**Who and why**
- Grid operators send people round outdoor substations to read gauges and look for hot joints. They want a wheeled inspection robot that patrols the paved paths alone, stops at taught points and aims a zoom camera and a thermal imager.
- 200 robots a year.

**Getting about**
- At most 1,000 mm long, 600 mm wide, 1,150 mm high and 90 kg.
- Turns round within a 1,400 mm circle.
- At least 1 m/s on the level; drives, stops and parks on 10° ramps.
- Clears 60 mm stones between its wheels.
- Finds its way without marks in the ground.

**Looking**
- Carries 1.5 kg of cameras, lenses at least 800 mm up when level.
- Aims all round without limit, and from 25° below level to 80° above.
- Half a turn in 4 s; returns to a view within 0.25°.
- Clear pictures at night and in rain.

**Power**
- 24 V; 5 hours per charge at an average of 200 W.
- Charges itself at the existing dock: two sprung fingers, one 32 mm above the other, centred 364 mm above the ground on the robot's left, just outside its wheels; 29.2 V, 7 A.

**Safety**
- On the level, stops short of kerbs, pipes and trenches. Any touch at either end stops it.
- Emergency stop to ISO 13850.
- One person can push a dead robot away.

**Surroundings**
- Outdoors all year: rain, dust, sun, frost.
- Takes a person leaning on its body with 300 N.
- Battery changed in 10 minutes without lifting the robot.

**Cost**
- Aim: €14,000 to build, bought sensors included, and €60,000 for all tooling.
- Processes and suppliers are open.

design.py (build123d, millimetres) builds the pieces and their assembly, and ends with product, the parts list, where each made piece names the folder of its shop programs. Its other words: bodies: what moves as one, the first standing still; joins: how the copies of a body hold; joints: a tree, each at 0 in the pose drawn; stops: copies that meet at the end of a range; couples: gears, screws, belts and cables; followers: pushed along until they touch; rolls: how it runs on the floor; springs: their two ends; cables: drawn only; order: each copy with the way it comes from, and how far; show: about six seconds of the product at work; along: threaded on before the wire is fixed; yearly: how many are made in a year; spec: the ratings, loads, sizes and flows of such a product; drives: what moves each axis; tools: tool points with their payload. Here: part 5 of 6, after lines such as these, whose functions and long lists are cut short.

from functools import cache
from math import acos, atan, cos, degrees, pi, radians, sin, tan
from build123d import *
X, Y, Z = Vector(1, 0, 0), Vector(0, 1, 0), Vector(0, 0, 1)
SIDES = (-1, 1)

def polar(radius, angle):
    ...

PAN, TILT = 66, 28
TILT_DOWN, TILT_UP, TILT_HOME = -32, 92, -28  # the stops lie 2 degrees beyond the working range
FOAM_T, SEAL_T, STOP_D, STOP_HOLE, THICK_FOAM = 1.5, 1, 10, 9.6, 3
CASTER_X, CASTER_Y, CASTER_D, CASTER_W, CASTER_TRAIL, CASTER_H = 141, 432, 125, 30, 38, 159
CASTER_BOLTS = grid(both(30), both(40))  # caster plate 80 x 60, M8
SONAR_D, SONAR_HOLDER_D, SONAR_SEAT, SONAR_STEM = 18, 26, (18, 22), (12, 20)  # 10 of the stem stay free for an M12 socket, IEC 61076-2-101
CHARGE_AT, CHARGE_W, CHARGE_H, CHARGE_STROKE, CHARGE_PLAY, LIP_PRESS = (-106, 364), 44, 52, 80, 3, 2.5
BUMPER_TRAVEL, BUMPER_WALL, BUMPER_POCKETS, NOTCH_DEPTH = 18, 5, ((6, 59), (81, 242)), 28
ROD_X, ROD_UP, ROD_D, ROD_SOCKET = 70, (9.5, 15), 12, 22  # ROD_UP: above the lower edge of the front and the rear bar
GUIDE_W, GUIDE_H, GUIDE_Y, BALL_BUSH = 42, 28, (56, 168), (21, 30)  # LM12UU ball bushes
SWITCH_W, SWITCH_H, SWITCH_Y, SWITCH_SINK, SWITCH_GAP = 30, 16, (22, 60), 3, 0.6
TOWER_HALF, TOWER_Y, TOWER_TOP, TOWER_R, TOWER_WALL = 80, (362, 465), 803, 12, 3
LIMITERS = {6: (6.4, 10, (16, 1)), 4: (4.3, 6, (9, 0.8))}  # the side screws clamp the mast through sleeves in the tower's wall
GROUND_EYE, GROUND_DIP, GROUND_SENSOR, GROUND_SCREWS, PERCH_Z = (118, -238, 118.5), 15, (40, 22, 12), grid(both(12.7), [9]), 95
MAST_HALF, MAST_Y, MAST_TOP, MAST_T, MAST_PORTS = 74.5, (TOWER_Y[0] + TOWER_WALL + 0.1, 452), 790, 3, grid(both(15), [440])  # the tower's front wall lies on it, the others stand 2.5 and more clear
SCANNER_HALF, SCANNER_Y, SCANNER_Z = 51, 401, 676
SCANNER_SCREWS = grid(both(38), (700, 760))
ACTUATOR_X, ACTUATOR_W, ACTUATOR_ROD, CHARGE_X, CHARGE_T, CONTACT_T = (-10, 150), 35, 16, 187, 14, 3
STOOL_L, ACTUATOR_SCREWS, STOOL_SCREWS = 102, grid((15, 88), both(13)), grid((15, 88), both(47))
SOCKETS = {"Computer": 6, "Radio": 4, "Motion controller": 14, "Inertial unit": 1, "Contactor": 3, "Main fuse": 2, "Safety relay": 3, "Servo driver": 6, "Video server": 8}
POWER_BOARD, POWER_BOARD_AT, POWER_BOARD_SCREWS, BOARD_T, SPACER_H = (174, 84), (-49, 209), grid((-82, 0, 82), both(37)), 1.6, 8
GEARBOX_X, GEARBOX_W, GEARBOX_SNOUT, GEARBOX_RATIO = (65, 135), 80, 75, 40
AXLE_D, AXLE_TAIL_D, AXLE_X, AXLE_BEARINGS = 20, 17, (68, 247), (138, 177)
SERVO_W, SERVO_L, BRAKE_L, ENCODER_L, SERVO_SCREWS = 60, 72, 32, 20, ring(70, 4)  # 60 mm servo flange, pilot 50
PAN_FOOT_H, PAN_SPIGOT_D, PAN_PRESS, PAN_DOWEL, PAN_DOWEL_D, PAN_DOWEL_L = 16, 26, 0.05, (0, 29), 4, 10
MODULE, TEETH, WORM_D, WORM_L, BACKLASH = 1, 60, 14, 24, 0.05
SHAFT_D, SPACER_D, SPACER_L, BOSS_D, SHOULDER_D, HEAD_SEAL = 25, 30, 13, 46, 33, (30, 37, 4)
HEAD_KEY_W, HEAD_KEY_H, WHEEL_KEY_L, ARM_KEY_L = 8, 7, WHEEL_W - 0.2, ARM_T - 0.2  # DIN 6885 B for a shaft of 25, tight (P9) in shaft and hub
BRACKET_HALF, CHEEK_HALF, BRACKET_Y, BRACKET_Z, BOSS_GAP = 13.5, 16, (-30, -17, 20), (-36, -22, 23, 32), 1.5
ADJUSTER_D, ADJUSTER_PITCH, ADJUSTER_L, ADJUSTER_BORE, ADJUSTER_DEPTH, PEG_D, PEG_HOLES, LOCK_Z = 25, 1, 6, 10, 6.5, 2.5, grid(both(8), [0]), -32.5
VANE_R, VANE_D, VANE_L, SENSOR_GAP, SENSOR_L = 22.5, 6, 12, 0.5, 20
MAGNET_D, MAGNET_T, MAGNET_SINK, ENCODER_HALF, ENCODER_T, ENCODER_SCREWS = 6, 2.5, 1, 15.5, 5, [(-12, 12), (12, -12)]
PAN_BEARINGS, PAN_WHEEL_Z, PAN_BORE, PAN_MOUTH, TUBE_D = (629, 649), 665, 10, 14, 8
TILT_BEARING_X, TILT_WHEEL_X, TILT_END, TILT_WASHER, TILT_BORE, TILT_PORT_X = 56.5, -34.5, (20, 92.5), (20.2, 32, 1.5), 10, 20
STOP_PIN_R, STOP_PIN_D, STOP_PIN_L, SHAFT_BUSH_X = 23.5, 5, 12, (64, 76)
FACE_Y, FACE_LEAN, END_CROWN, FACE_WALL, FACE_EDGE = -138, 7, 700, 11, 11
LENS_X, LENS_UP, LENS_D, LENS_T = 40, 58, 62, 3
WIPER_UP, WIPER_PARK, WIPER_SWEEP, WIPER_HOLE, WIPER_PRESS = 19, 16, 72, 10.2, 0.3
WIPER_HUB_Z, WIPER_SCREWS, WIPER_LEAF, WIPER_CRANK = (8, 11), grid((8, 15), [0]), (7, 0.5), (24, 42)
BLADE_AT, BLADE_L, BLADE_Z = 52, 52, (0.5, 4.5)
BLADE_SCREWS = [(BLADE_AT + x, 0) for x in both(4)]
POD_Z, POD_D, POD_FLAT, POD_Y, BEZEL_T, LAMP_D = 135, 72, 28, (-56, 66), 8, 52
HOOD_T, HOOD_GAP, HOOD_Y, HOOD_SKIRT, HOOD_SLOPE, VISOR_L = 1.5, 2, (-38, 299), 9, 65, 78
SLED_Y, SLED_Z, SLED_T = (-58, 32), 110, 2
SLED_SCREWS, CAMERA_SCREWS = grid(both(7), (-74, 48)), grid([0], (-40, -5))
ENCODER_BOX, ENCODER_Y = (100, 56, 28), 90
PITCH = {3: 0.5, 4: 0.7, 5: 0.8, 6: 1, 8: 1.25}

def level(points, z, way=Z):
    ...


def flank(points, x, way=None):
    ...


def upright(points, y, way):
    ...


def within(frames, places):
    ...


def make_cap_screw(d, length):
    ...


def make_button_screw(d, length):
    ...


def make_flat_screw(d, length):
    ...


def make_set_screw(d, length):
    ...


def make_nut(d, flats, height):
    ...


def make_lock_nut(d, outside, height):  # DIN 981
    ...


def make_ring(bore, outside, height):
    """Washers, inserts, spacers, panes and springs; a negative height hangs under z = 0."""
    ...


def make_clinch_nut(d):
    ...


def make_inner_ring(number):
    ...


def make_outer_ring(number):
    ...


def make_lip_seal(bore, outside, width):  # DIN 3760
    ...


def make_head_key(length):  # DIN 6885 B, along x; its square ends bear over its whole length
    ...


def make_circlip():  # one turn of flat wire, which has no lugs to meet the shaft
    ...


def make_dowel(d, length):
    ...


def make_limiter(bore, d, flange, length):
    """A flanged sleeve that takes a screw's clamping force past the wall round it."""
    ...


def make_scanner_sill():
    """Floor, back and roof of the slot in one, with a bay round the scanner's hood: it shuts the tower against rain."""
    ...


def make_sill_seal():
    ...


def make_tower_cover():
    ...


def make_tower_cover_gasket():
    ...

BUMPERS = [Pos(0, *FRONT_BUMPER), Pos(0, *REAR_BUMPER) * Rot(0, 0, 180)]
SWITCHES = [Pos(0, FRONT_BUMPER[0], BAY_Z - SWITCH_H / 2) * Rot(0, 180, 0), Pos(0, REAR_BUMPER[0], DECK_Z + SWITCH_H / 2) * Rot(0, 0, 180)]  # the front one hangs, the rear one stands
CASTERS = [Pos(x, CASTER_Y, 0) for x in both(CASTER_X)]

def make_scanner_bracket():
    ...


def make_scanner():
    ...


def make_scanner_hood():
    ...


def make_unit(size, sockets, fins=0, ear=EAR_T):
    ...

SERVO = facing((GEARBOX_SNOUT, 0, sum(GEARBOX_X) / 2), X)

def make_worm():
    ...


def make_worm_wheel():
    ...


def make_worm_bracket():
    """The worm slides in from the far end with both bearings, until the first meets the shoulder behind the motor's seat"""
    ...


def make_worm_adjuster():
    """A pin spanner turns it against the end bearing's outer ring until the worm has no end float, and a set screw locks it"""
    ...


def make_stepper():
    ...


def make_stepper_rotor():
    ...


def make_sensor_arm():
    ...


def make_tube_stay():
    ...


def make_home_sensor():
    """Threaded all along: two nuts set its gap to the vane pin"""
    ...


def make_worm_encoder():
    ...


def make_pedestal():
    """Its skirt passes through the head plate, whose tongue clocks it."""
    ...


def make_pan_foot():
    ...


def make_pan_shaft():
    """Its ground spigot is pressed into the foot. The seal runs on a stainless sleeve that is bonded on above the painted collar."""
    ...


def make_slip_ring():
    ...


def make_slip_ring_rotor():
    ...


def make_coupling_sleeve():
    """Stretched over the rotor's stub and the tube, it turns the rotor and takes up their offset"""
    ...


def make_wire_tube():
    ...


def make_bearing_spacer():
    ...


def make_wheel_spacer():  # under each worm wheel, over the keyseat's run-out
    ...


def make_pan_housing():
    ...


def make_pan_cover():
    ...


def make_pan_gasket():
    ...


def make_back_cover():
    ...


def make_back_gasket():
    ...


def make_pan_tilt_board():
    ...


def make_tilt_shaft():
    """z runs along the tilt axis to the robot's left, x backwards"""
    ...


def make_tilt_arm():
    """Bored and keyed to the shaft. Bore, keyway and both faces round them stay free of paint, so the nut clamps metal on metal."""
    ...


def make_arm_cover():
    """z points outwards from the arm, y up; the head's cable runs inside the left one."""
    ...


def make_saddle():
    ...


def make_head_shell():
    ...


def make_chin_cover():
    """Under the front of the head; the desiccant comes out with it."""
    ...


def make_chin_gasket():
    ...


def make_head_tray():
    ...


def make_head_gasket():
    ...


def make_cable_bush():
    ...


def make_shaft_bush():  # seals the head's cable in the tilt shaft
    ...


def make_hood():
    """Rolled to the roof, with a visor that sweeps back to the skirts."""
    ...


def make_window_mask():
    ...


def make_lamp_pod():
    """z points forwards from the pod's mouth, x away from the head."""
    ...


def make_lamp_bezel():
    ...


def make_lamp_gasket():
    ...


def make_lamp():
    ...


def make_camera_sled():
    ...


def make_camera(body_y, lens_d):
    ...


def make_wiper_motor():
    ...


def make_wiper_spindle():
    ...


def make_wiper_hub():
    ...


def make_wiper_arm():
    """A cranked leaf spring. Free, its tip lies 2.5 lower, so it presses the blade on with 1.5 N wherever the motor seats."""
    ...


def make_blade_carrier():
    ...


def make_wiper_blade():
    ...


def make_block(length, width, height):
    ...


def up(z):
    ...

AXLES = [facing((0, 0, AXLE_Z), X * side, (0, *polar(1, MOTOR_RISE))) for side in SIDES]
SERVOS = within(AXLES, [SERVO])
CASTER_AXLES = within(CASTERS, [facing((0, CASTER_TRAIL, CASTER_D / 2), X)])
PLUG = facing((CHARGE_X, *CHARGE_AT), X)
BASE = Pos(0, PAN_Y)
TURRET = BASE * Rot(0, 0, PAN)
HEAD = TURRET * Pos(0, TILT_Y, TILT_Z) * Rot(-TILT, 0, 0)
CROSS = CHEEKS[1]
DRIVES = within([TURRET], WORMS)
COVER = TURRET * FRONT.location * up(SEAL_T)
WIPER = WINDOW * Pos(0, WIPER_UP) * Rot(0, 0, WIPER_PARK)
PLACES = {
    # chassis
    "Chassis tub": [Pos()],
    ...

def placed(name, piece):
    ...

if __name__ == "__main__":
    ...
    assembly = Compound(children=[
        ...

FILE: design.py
        *placed("Tower cover", make_tower_cover()),  # Tower cover
        *placed("Tower cover gasket", make_tower_cover_gasket()),  # Tower cover gasket
        *placed("Tower cover stop", make_ring(5.3, STOP_D, SEAL_T)),  # Tower cover stop
        *placed("Tower cover screw", make_button_screw(4, 16)),  # Tower cover screw
        *placed("Tower sleeve", make_limiter(*LIMITERS[4], TOWER_HALF - MAST_HALF)),  # Tower sleeve
        *placed("Tower screw", make_button_screw(4, 12)),  # Tower screw
        *placed("Scanner bracket", make_scanner_bracket()),  # Scanner bracket
        *placed("Bracket nut", make_clinch_nut(6)),  # Bracket nut
        *placed("Bolt sleeve", make_limiter(*LIMITERS[6], TOWER_HALF - MAST_HALF)),  # Bolt sleeve
        *placed("Scanner bolt", make_button_screw(6, 20)),  # Scanner bolt
        *placed("Scanner", make_scanner()),  # Scanner
        *placed("Scanner hood", make_scanner_hood()),  # Scanner hood
        *placed("Scanner sill", make_scanner_sill()),  # Scanner sill
        *placed("Sill seal", make_sill_seal()),  # Sill seal
        *placed("Scanner screw", make_button_screw(5, 10)),  # Scanner screw
        *placed("Pedestal", make_pedestal()),  # Pedestal
        *placed("Pedestal screw", make_cap_screw(6, 12)),  # Pedestal screw
        *placed("Pan foot", make_pan_foot()),  # Pan foot
        *placed("Pan foot dowel", make_dowel(PAN_DOWEL_D, PAN_DOWEL_L)),  # Pan foot dowel
        *placed("Pan shaft", make_pan_shaft()),  # Pan shaft
        *placed("Pan foot screw", make_cap_screw(5, 16)),  # Pan foot screw
        *placed("Slip ring", make_slip_ring()),  # Slip ring
        *placed("Slip ring rotor", make_slip_ring_rotor()),  # Slip ring rotor
        *placed("Slip ring screw", make_button_screw(3, 8)),  # Slip ring screw
        *placed("Coupling sleeve", make_coupling_sleeve()),  # Coupling sleeve
        *placed("Wire tube", make_wire_tube()),  # Wire tube
        *placed("Tube stay", make_tube_stay()),  # Tube stay
        *placed("Stay screw", make_button_screw(3, 6)),  # Stay screw
        *placed("Pan housing", make_pan_housing()),  # Pan housing
        *placed("Pan bearing inner", make_inner_ring(6805)),  # Pan bearing inner
        *placed("Pan bearing outer", make_outer_ring(6805)),  # Pan bearing outer
        *placed("Tilt bearing inner", make_inner_ring(6805)),  # Tilt bearing inner
        *placed("Tilt bearing outer", make_outer_ring(6805)),  # Tilt bearing outer
        *placed("Circlip", make_circlip()),  # Circlip
        *placed("Head seal", make_lip_seal(*HEAD_SEAL)),  # Head seal
        *placed("Bearing spacer", make_bearing_spacer()),  # Bearing spacer
        *placed("Wheel spacer", make_wheel_spacer()),  # Wheel spacer
        *placed("Worm wheel", make_worm_wheel()),  # Worm wheel
        *placed("Vane pin", make_dowel(VANE_D, VANE_L)),  # Vane pin
        *placed("Worm wheel key", make_head_key(WHEEL_KEY_L)),  # Worm wheel key
        *placed("Pan nut", make_lock_nut(25, 38, 7)),  # Pan nut
        *placed("Worm bracket", make_worm_bracket()),  # Worm bracket
        *placed("Worm", make_worm()),  # Worm
        *placed("Worm bearing inner", make_inner_ring(6901)),  # Worm bearing inner
        *placed("Worm bearing outer", make_outer_ring(6901)),  # Worm bearing outer
        *placed("Worm end bearing inner", make_inner_ring(609)),  # Worm end bearing inner
        *placed("Worm end bearing outer", make_outer_ring(609)),  # Worm end bearing outer
        *placed("Worm adjuster", make_worm_adjuster()),  # Worm adjuster
        *placed("Adjuster screw", make_set_screw(3, 6)),  # Adjuster screw
        *placed("Stepper", make_stepper()),  # Stepper
        *placed("Stepper rotor", make_stepper_rotor()),  # Stepper rotor
        *placed("Stepper screw", make_cap_screw(4, 12)),  # Stepper screw
        *placed("Worm set screw", make_set_screw(4, 4)),  # Worm set screw
        *placed("Worm bracket screw", make_button_screw(5, 16)),  # Worm bracket screw
        *placed("Sensor arm", make_sensor_arm()),  # Sensor arm
        *placed("Sensor arm screw", make_button_screw(3, 6)),  # Sensor arm screw
        *placed("Home sensor", make_home_sensor()),  # Home sensor
        *placed("Sensor nut", make_nut(5, 8, 2.7)),  # Sensor nut
        *placed("Worm encoder", make_worm_encoder()),  # Worm encoder
        *placed("Encoder magnet", make_ring(0, MAGNET_D, MAGNET_T)),  # Encoder magnet
        *placed("Encoder screw", make_button_screw(3, 10)),  # Encoder screw
        *placed("Pan cover", make_pan_cover()),  # Pan cover
        *placed("Pan gasket", make_pan_gasket()),  # Pan gasket
        *placed("Pan cover stop", make_ring(5.3, STOP_D, SEAL_T)),  # Pan cover stop
        *placed("Pan cover screw", make_button_screw(4, 12)),  # Pan cover screw
        *placed("Pan tilt board", make_pan_tilt_board()),  # Pan tilt board
        *placed("Pan tilt board screw", make_button_screw(3, 6)),  # Pan tilt board screw
        *placed("Back cover", make_back_cover()),  # Back cover
        *placed("Back gasket", make_back_gasket()),  # Back gasket
        *placed("Back cover stop", make_ring(5.3, STOP_D, SEAL_T)),  # Back cover stop
        *placed("Back cover screw", make_button_screw(4, 8)),  # Back cover screw
        *placed("Tilt shaft", make_tilt_shaft()),  # Tilt shaft
        *placed("Shaft bush", make_shaft_bush()),  # Shaft bush
        *placed("Tilt stop pin", make_dowel(STOP_PIN_D, STOP_PIN_L)),  # Tilt stop pin
        *placed("Tilt arm", make_tilt_arm()),  # Tilt arm
        *placed("Arm key", make_head_key(ARM_KEY_L)),  # Arm key
        *placed("Tilt washer", make_ring(*TILT_WASHER)),  # Tilt washer
        *placed("Tilt nut", make_lock_nut(20, 32, 6)),  # Tilt nut
        *placed("Arm screw", make_button_screw(5, 20)),  # Arm screw
        *placed("Arm plug", make_set_screw(5, 5)),  # Arm plug
        *placed("Arm cover", make_arm_cover()),  # Arm cover
        *placed("Arm cover screw", make_cap_screw(4, 20)),  # Arm cover screw
        *placed("Saddle", make_saddle()),  # Saddle
        *placed("Saddle screw", make_button_screw(5, 16)),  # Saddle screw
        *placed("Head tray", make_head_tray()),  # Head tray
        *placed("Cable bush", make_cable_bush()),  # Cable bush
        *placed("Head gasket", make_head_gasket()),  # Head gasket
        *placed("Tray stop", make_ring(5.3, STOP_D, SEAL_T)),  # Tray stop
        *placed("Head shell", make_head_shell()),  # Head shell
        *placed("Tray screw", make_button_screw(4, 20)),  # Tray screw
        *placed("Camera sled", make_camera_sled()),  # Camera sled
        *placed("Sled screw", make_button_screw(4, 6)),  # Sled screw
        *placed("Zoom camera", make_camera((-85, 10), 50)),  # Zoom camera
        *placed("Thermal camera", make_camera((-64, 8), 48)),  # Thermal camera
        *placed("Camera screw", make_button_screw(4, 8)),  # Camera screw
        *placed("Video server", make_unit(ENCODER_BOX, SOCKETS["Video server"], 0, SLED_T)),  # Video server
        *placed("Demister", make_block(110, 16, 3)),  # Demister
        *placed("Desiccant", make_block(54, 18, 10)),  # Desiccant
        *placed("Chin cover", make_chin_cover()),  # Chin cover
        *placed("Chin gasket", make_chin_gasket()),  # Chin gasket
        *placed("Chin cover stop", make_ring(5.3, STOP_D, SEAL_T)),  # Chin cover stop
        *placed("Chin cover screw", make_button_screw(4, 10)),  # Chin cover screw
        *placed("Microphone", make_block(30, 12, 6)),  # Microphone
        *placed("Window mask", make_window_mask()),  # Window mask

        *placed("Glass window", make_ring(0, LENS_D, -LENS_T)),  # Glass window
        *placed("Germanium window", make_ring(0, LENS_D, -LENS_T)),  # Germanium window
        *placed("Wiper motor", make_wiper_motor()),  # Wiper motor
        *placed("Wiper spindle", make_wiper_spindle()),  # Wiper spindle
        *placed("Wiper motor nut", make_nut(10, 16, 5)),  # Wiper motor nut
        *placed("Wiper hub", make_wiper_hub()),  # Wiper hub
        *placed("Wiper arm", make_wiper_arm()),  # Wiper arm
        *placed("Blade carrier", make_blade_carrier()),  # Blade carrier
        *placed("Wiper blade", make_wiper_blade()),  # Wiper blade
        *placed("Wiper screw", make_button_screw(3, 4)),  # Wiper screw
        *placed("Wiper nut", make_nut(4, 7, 3.2)),  # Wiper nut
        *placed("Lamp pod", make_lamp_pod()),  # Lamp pod
        *placed("Lamp pod screw", make_button_screw(4, 8)),  # Lamp pod screw
        *placed("Lamp", make_lamp()),  # Lamp
        *placed("Lamp glass", make_ring(0, LAMP_D, -3)),  # Lamp glass
        *placed("Lamp gasket", make_lamp_gasket()),  # Lamp gasket
        *placed("Lamp bezel", make_lamp_bezel()),  # Lamp bezel
        *placed("Bezel screw", make_flat_screw(3, 12)),  # Bezel screw
        *placed("Hood", make_hood()),  # Hood
        *placed("Hood spacer", make_ring(4.3, 8, HOOD_GAP)),  # Hood spacer
        *placed("Hood screw", make_button_screw(4, 8)),  # Hood screw
    ])


# ---------------------------------------------------------------- pieces

S235, C45, STAINLESS, ALU, SHEET, CAST = "mild steel S235", "steel C45", "stainless steel 303", "aluminium 6061-T6", "aluminium 5052-H32", "aluminium A356"
EPDM, FOAM, SPONGE = "rubber EPDM", "foam", "light grey rubber"  # the foam is closed-cell EPDM
WHITE, DARK, BLACK, SILVER = "white paint", "dark grey paint", "black paint", "#c3c7cf paint"
ZINC, BRIGHT, STEEL, A2, RUBBER, PLASTIC = "zinc steel", "aluminium", "steel", "stainless steel", "black rubber", "black plastic"
CASTER = "swivel castor 125 x 30 with double ball race and rubber tyre, 100 kg"
GEARBOX = "right-angle gearbox 40:1, hollow output 17, 50 N m"
SERVO_MOTOR = "servo motor 60 mm, 24 V 200 W, 0.64 N m, 3000 rpm, with encoder and an adjustable spring brake, set to between 0.37 and 0.41 N m"
SERVO_DRIVER = ("servo driver 24 V, 15 A, 30 A peak, with safe torque off, stop and direction inputs, a current limit for each direction, a power-fail ramp, "
                "a braking resistor, and a brake output that can be fed from outside")
SAFETY_RELAY = "safety relay 24 V 3 W, two channels with cross-fault detection, feedback loop, 2 instant and 2 delayed contacts of 6 A"
STEPPER = "high-torque stepper motor NEMA 23 x 41, 24 V 1.4 A, 0.74 N m"
ACTUATOR = "stepper linear actuator 24 V 10 W, 80 mm, 100 N, with limit switches"
WIPER_MOTOR = "wiper gear motor 25 mm, 12 V 2 W, 0.3 N m, self-parking"
WIPER_BLADE = "camera wiper blade 52 mm, rubber lip in a steel carrier"
SLIP_RING = "capsule slip ring 22 mm, 18 ways of 2 A"
SCANNER = "laser scanner 190 degrees, 24 V 8 W, IP67"
BUMP_SWITCH = "sealed plunger limit switch, NC, opens after 1 mm, 18 mm stroke, 24 V 3 A"
STATUS_LAMP = "LED dome lamp 22 mm, three colours, 24 V 1 W"
ADHESIVE = "bead of structural silicone adhesive on primer"


def made(material, finish, **more):
    return {"material": material, "finish": finish, **more}


def bought(name, finish, grams, **more):
    return {"bought": name, "finish": finish, "grams": grams, **more}


def spot(place):
    return [round(v, 3) for v in place.position]


def aim(place, way=Z):
    return [round(v, 6) for v in (place * Pos(way)).position - place.position]


def male(d, start, end, pitch=None):
    return {"male": True, "d": d, "pitch": pitch or PITCH[d], "from": [0, 0, start], "to": [0, 0, end]}


def female(places, d, depth, pitch=None):
    return [{"male": False, "d": d, "pitch": pitch or PITCH[d], "from": spot(place), "to": spot(place * up(-depth))} for place in places]


PIECES = {
    # chassis
    "Chassis tub": made(S235, DARK),
    "Front wall": made(S235, DARK),
    "Bay floor": made(S235, DARK),
    "Caster deck": made(S235, DARK),
    "Guide seat": made(S235, DARK),
    "Mast bridge": made(S235, DARK),
    "Bridge leg": made(S235, DARK),
    "Sensor perch": made(S235, DARK),
    "Tail perch": made(S235, DARK),
    "Tub nut": {"bought": "CLINCH M4", "finish": ZINC},
    "Tub screw": {"bought": "ISO7380 M4x10", "finish": A2},
    "Ledge nut": {"bought": "CLINCH M4", "finish": ZINC},
    "Floor nut": {"bought": "CLINCH M5", "finish": ZINC},
    "Deck nut": {"bought": "CLINCH M4", "finish": ZINC},
    "Guide nut": {"bought": "CLINCH M5", "finish": ZINC},
    "Mast stud": {"bought": "STUD M6x15", "finish": ZINC},
    "Earth stud": {"bought": "STUD M5x12", "finish": ZINC},
    "Earth nut": {"bought": "ISO4032 M5", "finish": A2},
    "Bay cover": made(SHEET, DARK),
    "Battery tray": made(S235, DARK),
    "Bay gasket": made(FOAM, SPONGE),
    "Bay cover stop": {"bought": "ISO7089 M5", "finish": A2},
    "Bay cover screw": {"bought": "ISO7380 M5x10", "finish": A2},
    "Battery": bought("sealed LiFePO4 battery pack 25.6 V 50 Ah, eight prismatic cells, with handle, plug, an 80 W heater fed by the charger, and a protection board that reports by CAN and bars charging below 5 degrees", "blue plastic", 9600),
    "Battery pad": made(FOAM, SPONGE),
    "Battery clamp": made(S235, ZINC),
    "Battery clamp nut": {"bought": "CLINCH M5", "finish": ZINC},
    "Battery clamp screw": {"bought": "ISO7380 M5x10", "finish": A2},
    "Belly pan": made(SHEET, "light grey paint"),
    "Belly screw": {"bought": "ISO7380 M4x6", "finish": A2},
    "Front portal": made(SHEET, BRIGHT),
    "Rear portal": made(SHEET, BRIGHT),
    "Portal nut": {"bought": "CLINCH M6", "finish": ZINC},
    "Portal screw": {"bought": "ISO7380 M6x12", "finish": A2},
    "Tab screw": {"bought": "ISO7380 M6x16", "finish": A2},
    "Head plate screw": {"bought": "ISO7380 M6x20", "finish": A2},
    "Equipment plate": made("phenolic laminate", "brown plastic"),
    "Head plate": made(ALU, BRIGHT),
    "Pedestal lug": made(S235, ZINC),
    "Lug screw": {"bought": "ISO7380 M5x12"},
    "Roof buffer": bought("rubber buffer 15 x 20 with an M4 socket", RUBBER, 7, threads=female(level([(0, 0)], 0, -Z), 4, 6)),
    "Grommet": bought("rubber grommet 3.5 x 8 x 12", RUBBER, 0.5, material=EPDM),
    "Deck grommet": bought("split rubber grommet 3.5 x 18 x 22", RUBBER, 3, material=EPDM),
    "Mast grommet": bought("split rubber grommet 5 x 18 x 22", RUBBER, 3, material=EPDM),
    # casters
    "Caster plate": bought(CASTER, ZINC, 380),
    "Caster fork": bought(CASTER, "#1f302b paint", 420),
    "Caster wheel": bought(CASTER, BRIGHT, 260),
    "Caster tyre": bought(CASTER, RUBBER, 170),
    "Caster bolt": {"bought": "ISO4017 M8x16", "finish": A2},
    "Caster nut": {"bought": "ISO4032 M8", "finish": A2},
    # wheel drives
    "Axle housing": made(ALU, BRIGHT),
    "Stub axle": made(C45, ZINC),
    "Axle spacer": made(ALU, BRIGHT),
    "Axle bearing inner": {"bought": "BEARING 6204"},
    "Axle bearing outer": {"bought": "BEARING 6204"},
    "Seal sleeve": made(STAINLESS, STEEL),
    "Axle seal": bought("shaft seal DIN 3760 28 x 42 x 7, NBR", RUBBER, 10, material="rubber NBR"),
    "Wheel key": bought("parallel key DIN 6885 A 6 x 6 x 32", STEEL, 9, material=C45),
    "Gearbox key": bought("parallel key DIN 6885 A 5 x 5 x 36", STEEL, 7, material=C45),
    "Gearbox": bought(GEARBOX, "#27405f paint", 1500, threads=female(within([SERVO], level(SERVO_SCREWS, 0)), 5, 12)),
    "Gearbox output": bought(GEARBOX, STEEL, 390),
    "Gearbox input": bought(GEARBOX, STEEL, 150),
    "Drive motor": bought(SERVO_MOTOR, BLACK, 850),
    "Drive rotor": bought(SERVO_MOTOR, STEEL, 350),
    "Drive brake": bought(SERVO_MOTOR, ZINC, 400),
    "Drive encoder": bought(SERVO_MOTOR, PLASTIC, 60),
    "Motor screw": {"bought": "ISO4762 M5x16"},
    "Gearbox bolt": {"bought": "ISO4762 M6x80"},
    "Axle housing screw": {"bought": "ISO7380 M6x16", "finish": A2},
    "Gearbox washer": bought("washer DIN 7349 M8, 8.4 x 21 x 4", ZINC, 9, material=S235),
    "Gearbox end screw": {"bought": "ISO7380 M8x20"},
    "Rim": made(CAST, SILVER),
    "Tyre": bought("press-on solid rubber tyre 280 x 65 with block tread", RUBBER, 1850, material="rubber NR"),
    "Wheel washer": bought("washer ISO 7094 M8, 9 x 28 x 3", ZINC, 13, material=S235),
    "Wheel screw": {"bought": "ISO7380 M8x20", "finish": A2},
    "Hub cap": made(ALU, BRIGHT),
    "Hub cap screw": {"bought": "ISO10642 M4x16", "finish": A2},
    # bumpers
    "Front bumper": made(CAST, SILVER),
    "Rear bumper": made(CAST, SILVER),
    "Bumper guide": made(ALU, BRIGHT),
    "Ball bush": bought("linear ball bush LM12UU, 12 x 21 x 30, stainless, sealed", STEEL, 32),
    "Guide rod": bought("linear shaft 12 h6 x 190, hardened stainless, one end tapped M6", STEEL, 165, material="stainless steel 420", threads=female([up(GUIDE_Y[1])], 6, 15)),
    "Rod washer": bought("wide washer 6.6 x 25 x 2, stainless", A2, 7, material="stainless steel 304"),
    "Rod screw": {"bought": "ISO7380 M6x12", "finish": A2},
    "Stop sleeve": bought("spacer tube 12.1 x 14.5 x 35.5, stainless", STEEL, 14, material="stainless steel 304"),
    "Bumper spring": made("stainless steel 304", STEEL),
    "Spring seat": {"bought": "ISO7089 M12", "finish": A2},
    "Bumper switch": bought(BUMP_SWITCH, PLASTIC, 45),
    "Switch plunger": bought(BUMP_SWITCH, STEEL, 5),
    "Guide screw": {"bought": "ISO4762 M5x35", "finish": A2},
    "Switch screw": {"bought": "ISO7380 M4x20", "finish": A2},
    "Ground sensor": bought("time-of-flight line sensor for outdoor use, 16 zones over 45 degrees, 1.5 m, 100 Hz, 24 V 1 W, IP67", PLASTIC, 25,
                            threads=female(level(GROUND_SCREWS, -GROUND_SENSOR[2] / 2, -Z), 3, 7)),
    "Ground sensor screw": {"bought": "ISO7380 M3x8", "finish": A2},
    # electronics
    "Computer": bought("fanless computer 15 to 36 V, 35 W", BRIGHT, 1900),
    "Radio": bought("wireless bridge 24 V 6 W", "grey paint", 280),
    "Motion controller": bought("motion controller with inputs and remote receiver, 24 V 4 W", "grey paint", 300),
    "Inertial unit": bought("inertial unit 5 V 0.5 W", "orange paint", 60),
    "Contactor": bought("DC contactor 50 A with a mirror contact, coil 24 V 3 W", PLASTIC, 190),
    "Main fuse": bought("fuse holder with 30 A fuse", PLASTIC, 60),
    "Safety relay": bought(SAFETY_RELAY, "yellow plastic", 235),
    "Servo driver": bought(SERVO_DRIVER, BLACK, 480),
    "Driver screw": {"bought": "ISO7380 M4x8", "finish": A2},
    "Shelf screw": {"bought": "ISO7380 M4x8"},
    "Power board": made("FR4", "green plastic"),
    "Board spacer": bought("hexagon spacer M3 x 8, male and female", "brass", 2, threads=[male(3, 0, -6), *female([up(SPACER_H)], 3, 6)]),
    "Power board screw": {"bought": "ISO7380 M3x6"},
    "Fan bracket": made(S235, ZINC),
    "Fan nut": {"bought": "CLINCH M4", "finish": ZINC},
    "Fan": bought("fan 80 x 25, 24 V 2 W", PLASTIC, 85),
    "Fan screw": {"bought": "ISO7380 M4x30"},
    # charging slide
    "Actuator stool": made(SHEET, BRIGHT),
    "Stool nut": {"bought": "CLINCH M4", "finish": ZINC},
    "Stool screw": {"bought": "ISO7380 M4x12", "finish": A2},
    "Charge actuator": bought(ACTUATOR, BRIGHT, 650, threads=female(level(ACTUATOR_SCREWS, -ACTUATOR_W / 2, -Z), 4, 8)),
    "Charge rod": bought(ACTUATOR, STEEL, 130, threads=female(flank([(0, 0)], CHARGE_X + 2), 5, 12)),
    "Actuator screw": {"bought": "ISO7380 M4x8"},
    "Contact block": made("PA12", BLACK),
    "Contact block screw": {"bought": "ISO10642 M5x20", "finish": A2},
    "Charge contact": made("copper", "nickel"),
    "Contact screw": {"bought": "ISO10642 M3x12", "finish": A2},
    "Contact nut": {"bought": "ISO4032 M3", "finish": A2},
    "Terminal screw": {"bought": "ISO10642 M4x10", "finish": A2},
    "Ring lug": bought("tinned copper ring lug M4 for 1.5 mm2, angled 90 degrees", "nickel", 1, material="copper"),
    "Terminal washer": {"bought": "DIN137 M4", "finish": A2},
    "Terminal nut": {"bought": "ISO4032 M4", "finish": A2},
    # shell
    "Body shell": made("PA6", WHITE),
    "Shell insert": {"bought": "INSERT M4x4"},
    "Nose slider": made(ALU, BRIGHT),
    "Shell slider": made(ALU, BRIGHT),
    "Shell screw": {"bought": "ISO7380 M4x8", "finish": A2},
    "Roof screw": {"bought": "ISO7380 M4x8", "finish": A2},
    "Arch liner": made("ABS", PLASTIC),
    "Arch seal": made(FOAM, SPONGE),
    "Charge seal": made(FOAM, SPONGE),
    "Fan filter": bought("filter mat G3, open-cell foam, 116 x 4", "light grey plastic", 2, material="foam"),
    "Hatch": made(SHEET, WHITE),
    "Hatch gasket": made(FOAM, SPONGE),
    "Hatch bond": bought(ADHESIVE, SPONGE, 40, material="silicone"),
    "Hatch frame": made(SHEET, BRIGHT),
    "Hatch frame nut": {"bought": "STANDOFF M4x6", "finish": A2},
    "Hatch screw": {"bought": "ISO7380 M4x10", "finish": A2},
    "Sonar holder": made("PA12", WHITE),
    "Sonar": bought("ultrasonic sensor 18 mm with M12 x 1 plug stem and sealing face, 24 V 0.5 W, IP67", "light grey plastic", 20, threads=[male(SONAR_STEM[0], 0, -SONAR_STEM[1], 1)]),
    "Sonar nut": {"bought": "ISO4035 M12x1"},
    "Side panel": made(SHEET, WHITE),
    "Panel gasket": made(FOAM, SPONGE),
    "Panel bond": bought(ADHESIVE, SPONGE, 32, material="silicone"),
    "Panel frame": made(SHEET, BRIGHT),
    "Panel frame nut": {"bought": "STANDOFF M4x6", "finish": A2},
    "Panel screw": {"bought": "ISO7380 M4x10", "finish": A2},
    "Finger grip": made("ABS", WHITE),
    "Antenna pod": made("PA12", WHITE),
    "Antenna pod insert": {"bought": "INSERT M4x6"},
    "Antenna pod screw": {"bought": "ISO7380 M4x10"},
    "Stub antenna": bought("stub antenna 433 MHz with M8 bulkhead mount", RUBBER, 25, threads=[male(8, 0, -11)]),
    "Stub nut": {"bought": "ISO4035 M8"},
    "Antenna socket": bought("bulkhead antenna socket, M12 x 1", "chrome", 45, threads=[male(12, 0, -14, 1), male(10, 24, 32, 1)]),
    "Socket nut": {"bought": "ISO4035 M12x1"},
    "Whip antenna": bought("whip antenna 2.4 GHz, 7 dBi", PLASTIC, 30, threads=female(level([(0, 0)], 24, -Z), 10, 10, 1)),
    "Lamp boss": made("PA12", WHITE),
    "Status lamp": bought(STATUS_LAMP, PLASTIC, 25, threads=[male(22, 0, -13, 1)]),
    "Status dome": bought(STATUS_LAMP, "#9aa5ab plastic", 15),
    "Stop button": bought("emergency stop button 22 mm, latching, 2 NC, 24 V 3 A", "red plastic", 50, threads=[male(22, 0, -14, 1)]),
    "Isolator": bought("battery isolator switch 22 mm, 48 V 50 A", PLASTIC, 70, threads=[male(22, 0, -14, 1)]),
    "Charging socket": bought("charging socket 22 mm with cap, 30 V 20 A", PLASTIC, 35, threads=[male(22, 0, -14, 1)]),
    "Brake release": bought("push button 22 mm, NO, sealed, 24 V 3 A", PLASTIC, 30, threads=[male(22, 0, -14, 1)]),
    "Panel nut": bought("panel nut M22 x 1", PLASTIC, 3, threads=female([up(5)], 22, 5, 1)),
    "Reflector": bought("round reflector 38 with M5 stud", "red plastic", 9, threads=[male(5, 0, -12)]),
    "Reflector nut": {"bought": "ISO4032 M5"},
    "Collar": made("ABS", WHITE),
    "Neck seal": made(FOAM, SPONGE),
    "Collar ring": made("PA12", "#c8202c paint"),
    "Collar insert": {"bought": "INSERT M4x6"},
    "Collar screw": {"bought": "ISO7380 M4x10"},
    # tower
    "Scanner mast": made(SHEET, BRIGHT),
    "Mast nut": {"bought": "CLINCH M4", "finish": ZINC},
    "Mast foot nut": {"bought": "ISO4032 M6", "finish": A2},
    "Tower": made("PA6", WHITE),
    "Tower gasket": bought("self-adhesive hollow D-profile seal 8 x 8, white sponge EPDM, for gaps of 2 to 7.5", "white rubber", 8, material=FOAM),
    "Tower cap": made("ABS", WHITE),
    "Cap tongue": made(SHEET, BRIGHT),
    "Tongue nut": {"bought": "CLINCH M4", "finish": ZINC},
    "Tower cover": made(SHEET, WHITE),
    "Tower cover gasket": made(FOAM, SPONGE),
    "Tower cover stop": {"bought": "ISO7089 M5", "finish": A2},
    "Tower cover screw": {"bought": "ISO7380 M4x16", "finish": A2},
    "Tower sleeve": bought("flanged compression limiter M4, 6 x 5.5, stainless", A2, 1, material="stainless steel 304"),
    "Tower screw": {"bought": "ISO7380 M4x12", "finish": A2},
    "Scanner bracket": made(S235, ZINC),
    "Bracket nut": {"bought": "CLINCH M6", "finish": ZINC},
    "Bolt sleeve": bought("flanged compression limiter M6, 10 x 5.5, stainless", A2, 3, material="stainless steel 304"),
    "Scanner bolt": {"bought": "ISO7380 M6x20", "finish": A2},
    "Scanner": bought(SCANNER, DARK, 950, threads=female(upright(SCANNER_SCREWS, SCANNER_Y, -Y), 5, 9)),
    "Scanner hood": bought(SCANNER, PLASTIC, 150),
    "Scanner sill": made("PA12", WHITE),
    "Sill seal": bought("bead of white silicone adhesive sealant", "white rubber", 4, material="silicone"),
    "Scanner screw": {"bought": "ISO7380 M5x10", "finish": A2},
    # pan unit
    "Pedestal": made(ALU, WHITE),
    "Pedestal screw": {"bought": "ISO4762 M6x12"},
    "Pan foot": made(S235, "#74756f paint"),
    "Pan foot dowel": {"bought": "ISO2338 4x10"},
    "Pan shaft": made(C45, "#74756f paint"),
    "Pan foot screw": {"bought": "ISO4762 M5x16", "finish": "blackened steel"},
    "Slip ring": bought(SLIP_RING, PLASTIC, 35),
    "Slip ring rotor": bought(SLIP_RING, PLASTIC, 15),
    "Slip ring screw": {"bought": "ISO7380 M3x8"},
    "Coupling sleeve": bought("silicone sleeve 6.5 x 10.5 x 18", "light grey rubber", 1, material="silicone"),
    "Wire tube": made("stainless steel 304", STEEL),
    "Tube stay": made("stainless steel 304", STEEL),
    "Stay screw": {"bought": "ISO7380 M3x6"},
    "Pan housing": made(CAST, WHITE),
    "Pan bearing inner": {"bought": "BEARING 6805"},
    "Pan bearing outer": {"bought": "BEARING 6805"},
    "Tilt bearing inner": {"bought": "BEARING 6805"},
    "Tilt bearing outer": {"bought": "BEARING 6805"},
    "Circlip": bought("single-turn spiral circlip without lugs for a DIN 472 groove, 37 x 1.5", "blackened steel", 4, material="spring steel", flexible=True),
    "Head seal": bought("shaft seal 30 x 37 x 4, NBR", RUBBER, 3, material="rubber NBR"),
    "Bearing spacer": made(STAINLESS, STEEL),
    "Wheel spacer": made(STAINLESS, STEEL),
    "Worm wheel": bought("stock throated worm wheel, module 1, 60 teeth, for a worm of 14, with bore 25 H7, keyway 8 P9 and pin hole", "bronze", 205, material="phosphor bronze"),
    "Vane pin": {"bought": "ISO2338 6x12"},
    "Worm wheel key": bought("parallel key DIN 6885 B 8 x 7, cut to 9.8", STEEL, 4, material=C45),
    "Pan nut": bought("lock nut KM5, M25 x 1.5", STEEL, 25, threads=female([up(7)], 25, 7, 1.5)),
    "Worm bracket": made(ALU, BRIGHT, threads=female(level([(0, 0)], BRACKET_Z[0], -Z), ADJUSTER_D, ADJUSTER_DEPTH, ADJUSTER_PITCH)),
    "Worm": made(C45, STEEL),
    "Worm bearing inner": {"bought": "BEARING 6901"},
    "Worm bearing outer": {"bought": "BEARING 6901"},
    "Worm end bearing inner": {"bought": "BEARING 609"},
    "Worm end bearing outer": {"bought": "BEARING 609"},
    "Worm adjuster": made(STAINLESS, STEEL, threads=[male(ADJUSTER_D, -0.5, -ADJUSTER_L, ADJUSTER_PITCH)]),
    "Adjuster screw": {"bought": "ISO4026 M3x6"},
    "Stepper": bought(STEPPER, BLACK, 370),
    "Stepper rotor": bought(STEPPER, STEEL, 110),
    "Stepper screw": {"bought": "ISO4762 M4x12"},
    "Worm set screw": {"bought": "ISO4026 M4x4"},
    "Worm bracket screw": {"bought": "ISO7380 M5x16", "finish": A2},
    "Sensor arm": made("stainless steel 304", STEEL),
    "Sensor arm screw": {"bought": "ISO7380 M3x6"},
    "Home sensor": bought("inductive sensor M5, range 1.5 mm, 24 V 0.2 W", STEEL, 3, threads=[male(5, 0, SENSOR_L)]),
    "Sensor nut": {"bought": "ISO4035 M5"},
    "Worm encoder": bought("magnetic angle encoder module, 12 bit, 5 V 15 mA", PLASTIC, 6),
    "Encoder magnet": bought("diametric encoder magnet 6 x 2.5", "nickel", 0.5),
    "Encoder screw": {"bought": "ISO7380 M3x10"},
    "Pan cover": made(CAST, WHITE),
    "Pan gasket": made(FOAM, SPONGE),
    "Pan cover stop": {"bought": "ISO7089 M5", "finish": A2},
    "Pan cover screw": {"bought": "ISO7380 M4x12", "finish": A2},
    "Pan tilt board": made("FR4", "green plastic"),
    "Pan tilt board screw": {"bought": "ISO7380 M3x6"},
    "Back cover": made(SHEET, WHITE),
    "Back gasket": made(FOAM, SPONGE),
    "Back cover stop": {"bought": "ISO7089 M5", "finish": A2},
    "Back cover screw": {"bought": "ISO7380 M4x8", "finish": A2},
    # tilt shaft and arms
    "Tilt shaft": made(STAINLESS, STEEL),
    "Shaft bush": bought("rubber sealing insert for a cable of 4 in a bore of 10, 12 long", RUBBER, 1, material=EPDM),
    "Tilt stop pin": {"bought": "ISO2338 5x12", "finish": A2},
    "Tilt arm": made(ALU, WHITE),
    "Arm key": bought("parallel key DIN 6885 B 8 x 7, cut to 7.8, stainless", A2, 3, material="stainless steel 304"),
    "Tilt washer": bought("support washer 20.2 x 32 x 1.5, stainless", A2, 6, material="stainless steel 304"),
    "Tilt nut": bought("lock nut KM4, M20 x 1", STEEL, 19, threads=female([up(6)], 20, 6, 1)),
    "Arm screw": {"bought": "ISO7380 M5x20", "finish": A2},
    "Arm plug": {"bought": "ISO4026 M5x5", "finish": "blackened steel"},
    "Arm cover": made("PA12", WHITE),
    "Arm cover screw": {"bought": "ISO4762 M4x20", "finish": A2},
    "Saddle": made(ALU, WHITE),
    "Saddle screw": {"bought": "ISO7380 M5x16", "finish": A2},
    # head
    "Head tray": made(ALU, WHITE),
    "Cable bush": bought("rubber sleeve grommet 3.7 x 9 x 12.5", RUBBER, 1, material=EPDM),
    "Head gasket": made(FOAM, SPONGE),
    "Tray stop": {"bought": "ISO7089 M5", "finish": A2},
    "Head shell": made(CAST, WHITE),
    "Tray screw": {"bought": "ISO7380 M4x20", "finish": A2},
    "Camera sled": made(SHEET, BRIGHT),
    "Sled screw": {"bought": "ISO7380 M4x6"},
    "Zoom camera": bought("block camera 1080p, 30x zoom, 12 V 5 W", BLACK, 330, threads=female(level(CAMERA_SCREWS, 0, -Z), 4, 8)),
    "Thermal camera": bought("thermal camera 640 x 480, 25 mm lens, 12 V 3 W", DARK, 380, threads=female(level(CAMERA_SCREWS, 0, -Z), 4, 8)),
    "Camera screw": {"bought": "ISO7380 M4x8"},
    "Video server": bought("video server with 12 V supply and switched outputs, 24 V 5 W", BRIGHT, 170),
    "Demister": bought("self-regulating PTC demister pad 24 V 5 W", "orange plastic", 12),
    "Desiccant": bought("desiccant pack 10 g", "white plastic", 10),
    "Chin cover": made(SHEET, WHITE),
    "Chin gasket": made(FOAM, SPONGE),
    "Chin cover stop": {"bought": "ISO7089 M5", "finish": A2},
    "Chin cover screw": {"bought": "ISO7380 M4x10", "finish": A2},
    "Microphone": bought("microphone module 12 V 0.1 W behind a vent membrane", PLASTIC, 6),
    "Window mask": made(SHEET, BLACK),
    "Glass window": bought("optical glass window 62 x 3", "clear", 23, material="glass"),
    "Germanium window": bought("germanium window 62 x 3, coated", "#2b2d33 plastic", 48, material="glass"),
    "Wiper motor": bought(WIPER_MOTOR, ZINC, 95, threads=[male(10, 6, -FACE_WALL, 0.75)]),
    "Wiper spindle": bought(WIPER_MOTOR, STEEL, 12, threads=[male(4, WIPER_HUB_Z[1], WIPER_HUB_Z[1] + 4)]),
    "Wiper motor nut": {"bought": "ISO4035 M10x0.75", "finish": A2},
    "Wiper hub": made("stainless steel 304", STEEL),
    "Wiper arm": made("stainless spring steel 301", STEEL),
    "Blade carrier": bought(WIPER_BLADE, STEEL, 5, threads=female(level(BLADE_SCREWS, BLADE_Z[1]), 3, BLADE_Z[1] - BLADE_Z[0])),
    "Wiper blade": bought(WIPER_BLADE, RUBBER, 0.5, material=EPDM),
    "Wiper screw": {"bought": "ISO7380 M3x4", "finish": A2},
    "Wiper nut": {"bought": "ISO4032 M4", "finish": A2},
    "Lamp pod": made(CAST, WHITE),
    "Lamp pod screw": {"bought": "ISO7380 M4x8"},
    "Lamp": bought("LED spot module 50 mm, 12 V 5 W", "chrome", 45),
    "Lamp glass": bought("toughened glass disc 52 x 3", "clear", 16, material="glass"),
    "Lamp gasket": made(EPDM, RUBBER),
    "Lamp bezel": made(ALU, WHITE),
    "Bezel screw": {"bought": "ISO10642 M3x12", "finish": A2},
    "Hood": made(SHEET, WHITE),
    "Hood spacer": bought("nylon spacer 4.3 x 8 x 2", "white plastic", 0.1, material="PA6"),
    "Hood screw": {"bought": "ISO7380 M4x8", "finish": A2},
}


def copies(*names, side=None):
    """All copies of these pieces, or the first (0) or second (1) half of each; "Pin-2" stands for itself."""
    found = []
    for name in names:
        every = [f"{name}-{k + 1}" for k in range(len(PLACES[name]))] if name in PLACES else [name]
        found += every if side is None or len(every) == 1 else every[side * len(every) // 2:(side + 1) * len(every) // 2]
    return found


def place_of(copy):
    name, _, number = copy.rpartition("-")
    return PLACES[name][int(number) - 1]


def joined(name, host, how):
    """Each copy with its share of the hosts."""
    guests, hosts = copies(name), copies(host)
    return [[guest, hosts[k * len(hosts) // len(guests)], how] for k, guest in enumerate(guests)]


# ---------------------------------------------------------------- order of assembly

TERMINAL = ("Terminal screw", "Ring lug", "Terminal washer", "Terminal nut")


def put(name, way=Z, travel=40, side=None):
    """Each copy comes from this way, as its own axes see it."""
    steps = {}
    for copy in copies(name, side=side):
        steps.setdefault(tuple(aim(place_of(copy), way)), []).append(copy)
    return [{"put": batch, "from": list(source), "travel": travel} for source, batch in steps.items()]


def fit(*names, side=None):
    return [step for name in names for step in put(name, side=side)]


def bring(things, frame, *moves):
    """A unit or a group comes in by these moves, listed from its place outwards in the frame's axes."""
    if len(moves) == 1:
        return [{"put": things, "from": aim(frame, Vector(moves[0]).normalized()), "travel": Vector(moves[0]).length}]
    return [{"put": things, "path": [aim(frame, Vector(move)) for move in moves]}]


def group(name, steps, frame, *moves):
    return [{"group": name, "steps": steps}] + bring(["@" + name], frame, *moves)


def with_nuts(sheet, *nuts, side=None):
    return fit(sheet, side=side) + [step for name in nuts for step in put(name, Z, 10, side)]


def poured(name, side=None):
    return [{"put": copies(name, side=side), "in_place": "poured"}]


def bearing(name, number, travel):
    return bring([f"{name} inner-{number}", f"{name} outer-{number}"], place_of(f"{name} inner-{number}"), Z * travel)


def wheel_drive(k):
    axle = fit("Stub axle", side=k) + bearing("Axle bearing", 2 * k + 2, 80) + put("Axle spacer", -Z, 120, k) + bearing("Axle bearing", 2 * k + 1, -100) + fit("Gearbox key", side=k)
    gearmotor = (bring(copies("Gearbox", "Gearbox output", "Gearbox input", side=k), AXLES[k], Z * 40)
                 + bring(copies("Drive motor", "Drive rotor", "Drive brake", "Drive encoder", side=k), SERVOS[k], Z * 40) + put("Motor screw", Z, 140, k))
    steps = (fit("Axle housing", side=k) + group(f"axle {k}", axle, AXLES[k], -Z * 120) + put("Axle seal", Z, 60, k) + put("Seal sleeve", Z, 60, k)
             + group(f"gearmotor {k}", gearmotor, AXLES[k], -Z * 80) + put("Gearbox bolt", Z, 90, k) + fit("Gearbox washer", "Gearbox end screw", "Wheel key", side=k))
    return group(f"drive {k}", steps, Pos(), X * -SIDES[k] * 65, Z * 160) + fit("Axle housing screw", side=k)


def road_wheel(k):
    return group(f"wheel {k}", fit("Rim", side=k) + put("Tyre", -Z, 70, k), AXLES[k], Z * 70) + fit("Wheel washer", "Wheel screw", "Hub cap", "Hub cap screw", side=k)


def bumper(k):
    guides = [step for n in (2 * k + 1, 2 * k + 2) for step in group(f"guide {n}", fit(f"Bumper guide-{n}", f"Ball bush-{2 * n - 1}", f"Ball bush-{2 * n}"), BUMPERS[k], Y * 130)]
    steps = (fit(("Front bumper", "Rear bumper")[k], "Guide rod", side=k) + [step for name in ("Stop sleeve", "Bumper spring", "Spring seat") for step in put(name, Z, 180, k)]
             + guides + fit("Rod washer", "Rod screw", side=k))
    return (group(f"bumper {k}", steps, BUMPERS[k], -Y * 180) + bring(copies("Bumper switch", "Switch plunger", side=k), SWITCHES[k], Z * 60)
            + fit("Guide screw", "Switch screw", side=k))


def side_panel(k):
    return (put("Panel gasket", X * SIDES[k], 80, k) + group(f"panel {k}", fit("Side panel", f"Finger grip-{k + 1}", side=k), Pos(), X * SIDES[k] * 80)
            + fit("Panel screw", side=k))


def shell_side(k):
    inward = X * -SIDES[k] * 60
    frame = fit("Panel frame", side=k) + put("Panel frame nut", -Z, 10, k) + poured("Panel bond", k)
    return (group(f"panel frame {k}", frame, Pos(), inward, -Z * 20, -Y * 40, -Z * 400)
            + [step for name in ("Arch liner", "Arch seal", "Fan filter") for step in bring(copies(name, side=k), Pos(), inward, -Z * 400)])


def caster(k):
    bolts = [step for bolt, (x, y) in zip(copies("Caster bolt", side=k), CASTER_BOLTS) for step in bring([bolt], Pos(), Z * 24, -X * x, Y * (80 - y), Z * 200)]
    nuts = [step for nut, (x, _) in zip(copies("Caster nut", side=k), CASTER_BOLTS) for step in bring([nut], Pos(), -Z * 12, (x, 0, 0), -Z * 150)]
    return bring(copies("Caster plate", "Caster fork", "Caster wheel", "Caster tyre", side=k), Pos(), -Z * 60) + bolts + nuts


def contact(k):
    return group(f"contact {k}", fit("Charge contact", *TERMINAL, side=k), PLUG, Z * 20)


def worm_drive(k):
    """The throated wheel goes into the worm radially, and into the housing with it."""
    worm = fit("Worm", side=k) + bearing("Worm bearing", k + 1, 20) + bearing("Worm end bearing", k + 1, -20) + fit("Encoder magnet", side=k)
    return (fit("Worm bracket", side=k) + group(f"worm {k}", worm, DRIVES[k], -Z * 80) + put("Worm adjuster", -Z, 20, k) + fit("Adjuster screw", side=k)
            + bring(copies("Stepper", "Stepper rotor", side=k), DRIVES[k], Z * 30)
            + fit("Worm set screw", side=k) + put("Stepper screw", Z, 60, k) + fit("Worm encoder", "Encoder screw", side=k)
            + group(f"worm wheel {k}", fit("Worm wheel", "Vane pin", side=k), DRIVES[k], X * -SIDES[k] * 40))


def home_sensor(k, *moves):
    steps = fit("Home sensor", f"Sensor nut-{2 * k + 1}", "Sensor arm", f"Sensor nut-{2 * k + 2}", side=k)
    return group(f"home sensor {k}", steps, DRIVES[k], *moves) + fit("Sensor arm screw", side=k)


BRIDGE_STEPS = fit("Mast bridge") + put("Mast stud", -Z, 20) + put("Earth stud", -Z, 20) + group("battery tray", with_nuts("Battery tray", "Battery clamp nut"), Pos(), -Z * 130) + put("Bridge leg", -Y)
CHASSIS_STEPS = (
    with_nuts("Chassis tub", "Tub nut") + group("bay floor", with_nuts("Bay floor", "Floor nut"), Pos(), Z * 140) + group("front wall", with_nuts("Front wall", "Ledge nut") + put("Sensor perch", -Y, 60), Pos(), -Y * 40)
    + group("guide seat", with_nuts("Guide seat", "Guide nut", side=0), Pos(), Z * 140) + group("deck", with_nuts("Caster deck", "Deck nut") + put("Guide nut", Z, 10, 1) + put("Tail perch", -Z), Pos(), Z * 60)
    + group("bridge", BRIDGE_STEPS, Pos(), Z * 60) + fit("Grommet", "Deck grommet", "Earth nut", "Tub screw") + put("Ground sensor", -Y, 50) + fit("Ground sensor screw")
    + wheel_drive(0) + wheel_drive(1) + caster(0) + caster(1) + bumper(0) + bumper(1)
    + group("mast", with_nuts("Scanner mast", "Mast nut") + fit("Mast grommet"), Pos(), Z * 60) + fit("Mast foot nut"))
BATTERY_STEPS = group("battery", fit("Battery", "Battery pad"), Pos(), X * 400) + put("Battery clamp", X, 60) + fit("Battery clamp screw")
SHELF_STEPS = (
    fit("Equipment plate", "Servo driver", "Driver screw", "Computer", "Radio", "Motion controller", "Inertial unit", "Contactor", "Main fuse", "Safety relay")
    + fit("Board spacer", "Power board", "Power board screw")
    + [step for k in (0, 1) for step in group(f"fan bracket {k}", with_nuts("Fan bracket", "Fan nut", side=k), Pos(), Z * 40)] + fit("Shelf screw", "Fan", "Fan screw")
    + [step for k, name in enumerate(("Front portal", "Rear portal")) for step in group(f"portal {k}", with_nuts(name, "Portal nut", side=k), Pos(), Z * 360)]
    + group("charging slide", with_nuts("Actuator stool", "Stool nut") + bring(copies("Charge actuator", "Charge rod"), Pos(), Z * 40) + fit("Actuator screw"), Pos(), Z * 2, -Y * 130)
    + fit("Stool screw", "Tab screw") + group("head plate", fit("Head plate") + put("Pedestal lug", -Z) + fit("Lug screw"), Pos(), Z * 60) + fit("Head plate screw"))
SHELL_STEPS = (
    fit("Body shell", "Shell insert") + group("hatch frame", fit("Hatch frame") + put("Hatch frame nut", -Z, 10) + poured("Hatch bond"), Pos(), Y * 60, -Z * 420)
    + shell_side(0) + shell_side(1) + bring(copies("Charge seal"), Pos(), -X * 60, -Z * 400)
    + group("stub antenna", fit("Antenna pod", "Antenna pod insert", "Stub antenna") + bring(copies("Stub nut"), Pos(), -Z * 12, X * 30), Pos(), -X * 90) + fit("Antenna pod screw")
    + group("collar", fit("Collar ring", "Collar insert", "Collar") + put("Neck seal", -Z, 60), Pos(), Z * 40) + fit("Collar screw", "Antenna socket", "Socket nut", "Reflector", "Reflector nut", "Roof buffer", "Roof screw")
    + group("status lamp", fit("Lamp boss") + bring(copies("Status lamp", "Status dome"), Pos(), Z * 40) + fit("Panel nut-1"), Pos(), Z * 40)
    + fit("Stop button", "Isolator", "Charging socket", "Brake release", *copies("Panel nut")[1:]))
PAN_STEPS = (
    fit("Pan housing", "Tilt stop pin") + bearing("Pan bearing", 2, -50) + put("Bearing spacer-1", -Z) + bearing("Pan bearing", 1, -30) + put("Circlip-1", -Z) + fit("Head seal-1")
    + bring(["Wheel spacer-1"], TURRET, Z * 20, -Y * 120)
    + group("pan drive", worm_drive(0) + fit("Tube stay", "Stay screw"), TURRET, Z * 27, -X * 30, -Y * 160) + fit("Worm bracket screw", side=0)
    + group("pan foot", fit("Pedestal", "Pan foot dowel") + group("pan shaft", fit("Pan foot", "Pan shaft") + put("Bearing spacer-5", Z, 80), Pos(), Z * 20) + fit("Pan foot screw"), Pos(), -Z * 70)
    + bring(["Worm wheel key-1"], TURRET, Z * 11, (*polar(6, -PAN), 0), -Y * 120) + bring(copies("Pan nut"), TURRET, Z * 7.5, -X * 20, -Y * 130) + home_sensor(0, Y * 5, -Z * 80)
    + group("tilt drive", worm_drive(1) + home_sensor(1, Y * 30), TURRET, -Z * 3.2, -Y * 150) + fit("Worm bracket screw", side=1)
    + group("tilt shaft", fit("Tilt shaft", "Shaft bush", "Worm wheel key-2"), CROSS, Z * 180) + put("Wheel spacer-2", -Z, 70) + put("Bearing spacer-2", -Z, 60)
    + fit("Circlip-2") + bearing("Tilt bearing", 1, 50) + fit("Circlip-3") + bearing("Tilt bearing", 2, 50)
    + fit("Head seal-2", "Head seal-3", "Bearing spacer-3", "Bearing spacer-4") + put("Arm key", Z, 20) + put("Tilt arm-1", -X) + put("Tilt arm-2", X)
    + fit("Tilt washer", "Tilt nut", "Arm plug", "Saddle", "Arm screw", "Arm cover", "Arm cover screw")
    + group("slip ring", bring(copies("Slip ring", "Slip ring rotor"), Pos(), Z * 40) + fit("Coupling sleeve", "Wire tube"), Pos(), -Z * 120) + fit("Slip ring screw", "Pan gasket", "Pan cover stop")
    + group("front cover", fit("Pan cover", "Pan tilt board", "Pan tilt board screw"), COVER, Z * 60) + fit("Pan cover screw")
    + put("Back gasket", Y) + fit("Back cover stop") + put("Back cover", Y) + fit("Back cover screw"))
HEAD_SHELL_STEPS = (
    fit("Head shell", "Glass window", "Germanium window", "Window mask", "Microphone") + bring(copies("Wiper motor", "Wiper spindle"), WIPER, -Z * 40, -Y * 80) + fit("Wiper motor nut")
    + group("wiper", fit("Wiper hub", "Wiper arm") + bring(copies("Blade carrier", "Wiper blade"), WIPER, -Z * 20) + fit("Wiper screw"), WIPER, Z * 30) + fit("Wiper nut")
    + put("Lamp pod", X) + fit("Lamp pod screw") + put("Lamp", Z, 140) + fit("Lamp glass", "Lamp gasket", "Lamp bezel", "Bezel screw"))
HEAD_STEPS = (
    fit("Head tray", "Saddle screw", "Cable bush", "Demister", "Video server")
    + group("cameras", fit("Camera sled", "Zoom camera", "Thermal camera", "Camera screw"), HEAD, Z * 60) + put("Sled screw", Z, 20) + put("Head gasket", Z, 110) + fit("Tray stop")
    + group("head shell", HEAD_SHELL_STEPS, HEAD, Z * 110) + fit("Tray screw", "Hood spacer", "Hood", "Hood screw")
    + group("chin cover", fit("Chin cover", "Chin gasket", "Chin cover stop", "Desiccant"), HEAD, -Z * 14, -Y * 100) + put("Chin cover screw", Z, 20))
ORDER = (
    CHASSIS_STEPS + group("rack", SHELF_STEPS, Pos(), Z * 200) + fit("Portal screw")
    + group("shell", SHELL_STEPS, Pos(), Z * 680) + put("Nose slider", Z, 20) + put("Shell slider", Z, 20) + fit("Shell screw") + put("Belly pan", -Z, 60) + fit("Belly screw") + road_wheel(0) + road_wheel(1)
    + group("tower", fit("Tower") + put("Tower gasket", -Z), Pos(), Z * 330) + fit("Tower sleeve", "Tower screw")
    + group("scanner", with_nuts("Scanner bracket", "Bracket nut") + bring(copies("Scanner", "Scanner hood"), Pos(), Y * 40) + fit("Scanner screw") + put("Scanner sill", Z, 70), Pos(), Z * 150)
    + fit("Bolt sleeve", "Scanner bolt") + poured("Sill seal") + group("cap", with_nuts("Cap tongue", "Tongue nut") + fit("Tower cap"), Pos(), Z * 60)
    + put("Tower cover gasket", -Y, 20) + put("Tower cover stop", Z, 20) + put("Tower cover", -Y, 20) + put("Tower cover screw", Z, 20) + fit("Whip antenna")
    + group("contacts", fit("Contact block") + contact(0) + contact(1) + fit("Contact screw") + put("Contact nut", Z, 100), PLUG, Z * 110) + fit("Contact block screw")
    + group("pan-tilt unit", PAN_STEPS + HEAD_STEPS, Pos(), Z * 140) + put("Pedestal screw", Z, 190)
    + BATTERY_STEPS + side_panel(0) + side_panel(1) + put("Hatch gasket", -Y, 24)
    + group("hatch", fit("Hatch", "Finger grip-3") + put("Sonar holder", Y, 60) + fit("Sonar", "Sonar nut"), Pos(), -Y * 24, Z * 26, (0, -60, 60)) + put("Hatch screw", Z, 20)
    + group("bay cover", fit("Bay cover", "Bay gasket", "Bay cover stop"), Pos(), -Z * 60) + fit("Bay cover screw"))


# ---------------------------------------------------------------- mechanism

HANDS, ENDS = ("right", "left"), ("front", "rear")
BODIES = {"frame": copies("Chassis tub")}
JOINTS, COUPLES = [], []


def joint(name, on, place, way, pieces, kind="hinge", **more):
    """A body of this name, and the joint that it moves on."""
    BODIES[name] = pieces
    JOINTS.append({"name": name, "type": kind, "on": on, "moves": name, "at": spot(place), "axis": aim(place, way), **more})


for k, (hand, end) in enumerate(zip(HANDS, ENDS)):
    joint(f"{hand} wheel", "frame", AXLES[k] * up(AXLE_BEARINGS[1]), Z * SIDES[k], copies(
        "Stub axle", "Axle bearing inner", "Seal sleeve", "Wheel key", "Gearbox key", "Gearbox output", "Gearbox washer", "Gearbox end screw", "Rim", "Tyre", "Wheel washer",
        "Wheel screw", "Hub cap", "Hub cap screw", side=k))
    joint(f"{hand} rotor", "frame", SERVOS[k], Z, copies("Drive rotor", "Gearbox input", side=k))
    joint(f"{hand} swivel", "frame", CASTERS[k] * up(CASTER_H - 15), Z, copies("Caster fork", side=k))
    joint(f"{hand} caster", f"{hand} swivel", CASTER_AXLES[k], Z, copies("Caster wheel", "Caster tyre", side=k))
    joint(f"{end} bumper", "frame", BUMPERS[k] * Pos(ROD_X, GUIDE_Y[0] + BALL_BUSH[1] / 2), Y, copies(f"{end.title()} bumper", "Guide rod", "Rod washer", "Rod screw", "Stop sleeve", side=k),
          "slide", range=[0, BUMPER_TRAVEL])
    joint(f"{end} switch", "frame", SWITCHES[k] * Pos(0, SWITCH_Y[0] + 10), Y, copies("Switch plunger", side=k), "slide", range=[0, BUMPER_TRAVEL])
    COUPLES.append({"follows": f"{hand} rotor", "drive": f"{hand} wheel", "ratio": GEARBOX_RATIO * SIDES[k], "between": copies("Gearbox input", "Gearbox output", side=k), "unit": True})

joint("charge", "frame", Pos(150, *CHARGE_AT), X, copies("Charge rod", "Contact block", "Contact block screw", "Charge contact", "Contact screw", "Contact nut", *TERMINAL),
      "slide", range=[0, CHARGE_STROKE])
joint("pan", "frame", BASE * up(PAN_BEARINGS[1]), Z, copies(
    "Pan housing", "Pan bearing outer", "Tilt bearing outer", "Circlip", "Head seal", "Slip ring rotor", "Coupling sleeve", "Wire tube", "Tube stay", "Stay screw", "Worm bracket", "Worm bearing outer",
    "Worm end bearing outer", "Worm adjuster", "Adjuster screw", "Stepper", "Stepper screw", "Worm bracket screw", "Sensor arm", "Sensor arm screw", "Home sensor", "Sensor nut", "Worm encoder", "Encoder screw",
    "Tilt stop pin", "Pan cover", "Pan gasket", "Pan cover screw", "Pan tilt board", "Pan tilt board screw", "Pan cover stop", "Back cover", "Back gasket", "Back cover stop", "Back cover screw"))
joint("tilt", "pan", HEAD, -X, copies(
    "Tilt shaft", "Shaft bush", "Tilt bearing inner", "Bearing spacer-2", "Bearing spacer-3", "Bearing spacer-4", "Worm wheel-2", "Worm wheel key-2", "Vane pin-2", "Wheel spacer-2",
    "Tilt arm", "Arm key", "Tilt washer", "Tilt nut", "Arm screw", "Chin cover", "Chin gasket", "Chin cover stop", "Chin cover screw",
    "Arm plug", "Arm cover", "Arm cover screw", "Saddle", "Saddle screw", "Head tray", "Head gasket", "Tray stop", "Head shell", "Tray screw", "Camera sled", "Sled screw", "Zoom camera",
    "Thermal camera", "Camera screw", "Video server", "Demister", "Desiccant", "Microphone", "Window mask", "Glass window", "Germanium window", "Wiper motor", "Wiper motor nut",
    "Lamp pod", "Lamp pod screw", "Lamp", "Lamp glass", "Lamp gasket", "Lamp bezel", "Bezel screw", "Cable bush", "Hood", "Hood spacer", "Hood screw"), range=[TILT_DOWN - TILT, TILT_UP - TILT])
joint("wiper", "tilt", WIPER, Z, copies("Wiper spindle", "Wiper hub", "Wiper arm", "Blade carrier", "Wiper blade", "Wiper screw", "Wiper nut"), range=[0, WIPER_SWEEP])
for k, axis in enumerate(("pan", "tilt")):
    joint(f"{axis} worm", "pan", DRIVES[k], Z, copies("Worm", "Worm bearing inner", "Worm end bearing inner", "Stepper rotor", "Worm set screw", "Encoder magnet", side=k))
    COUPLES.append({"follows": f"{axis} worm", "drive": axis, "ratio": -TEETH * SIDES[k], "between": copies("Worm", "Worm wheel", side=k)})
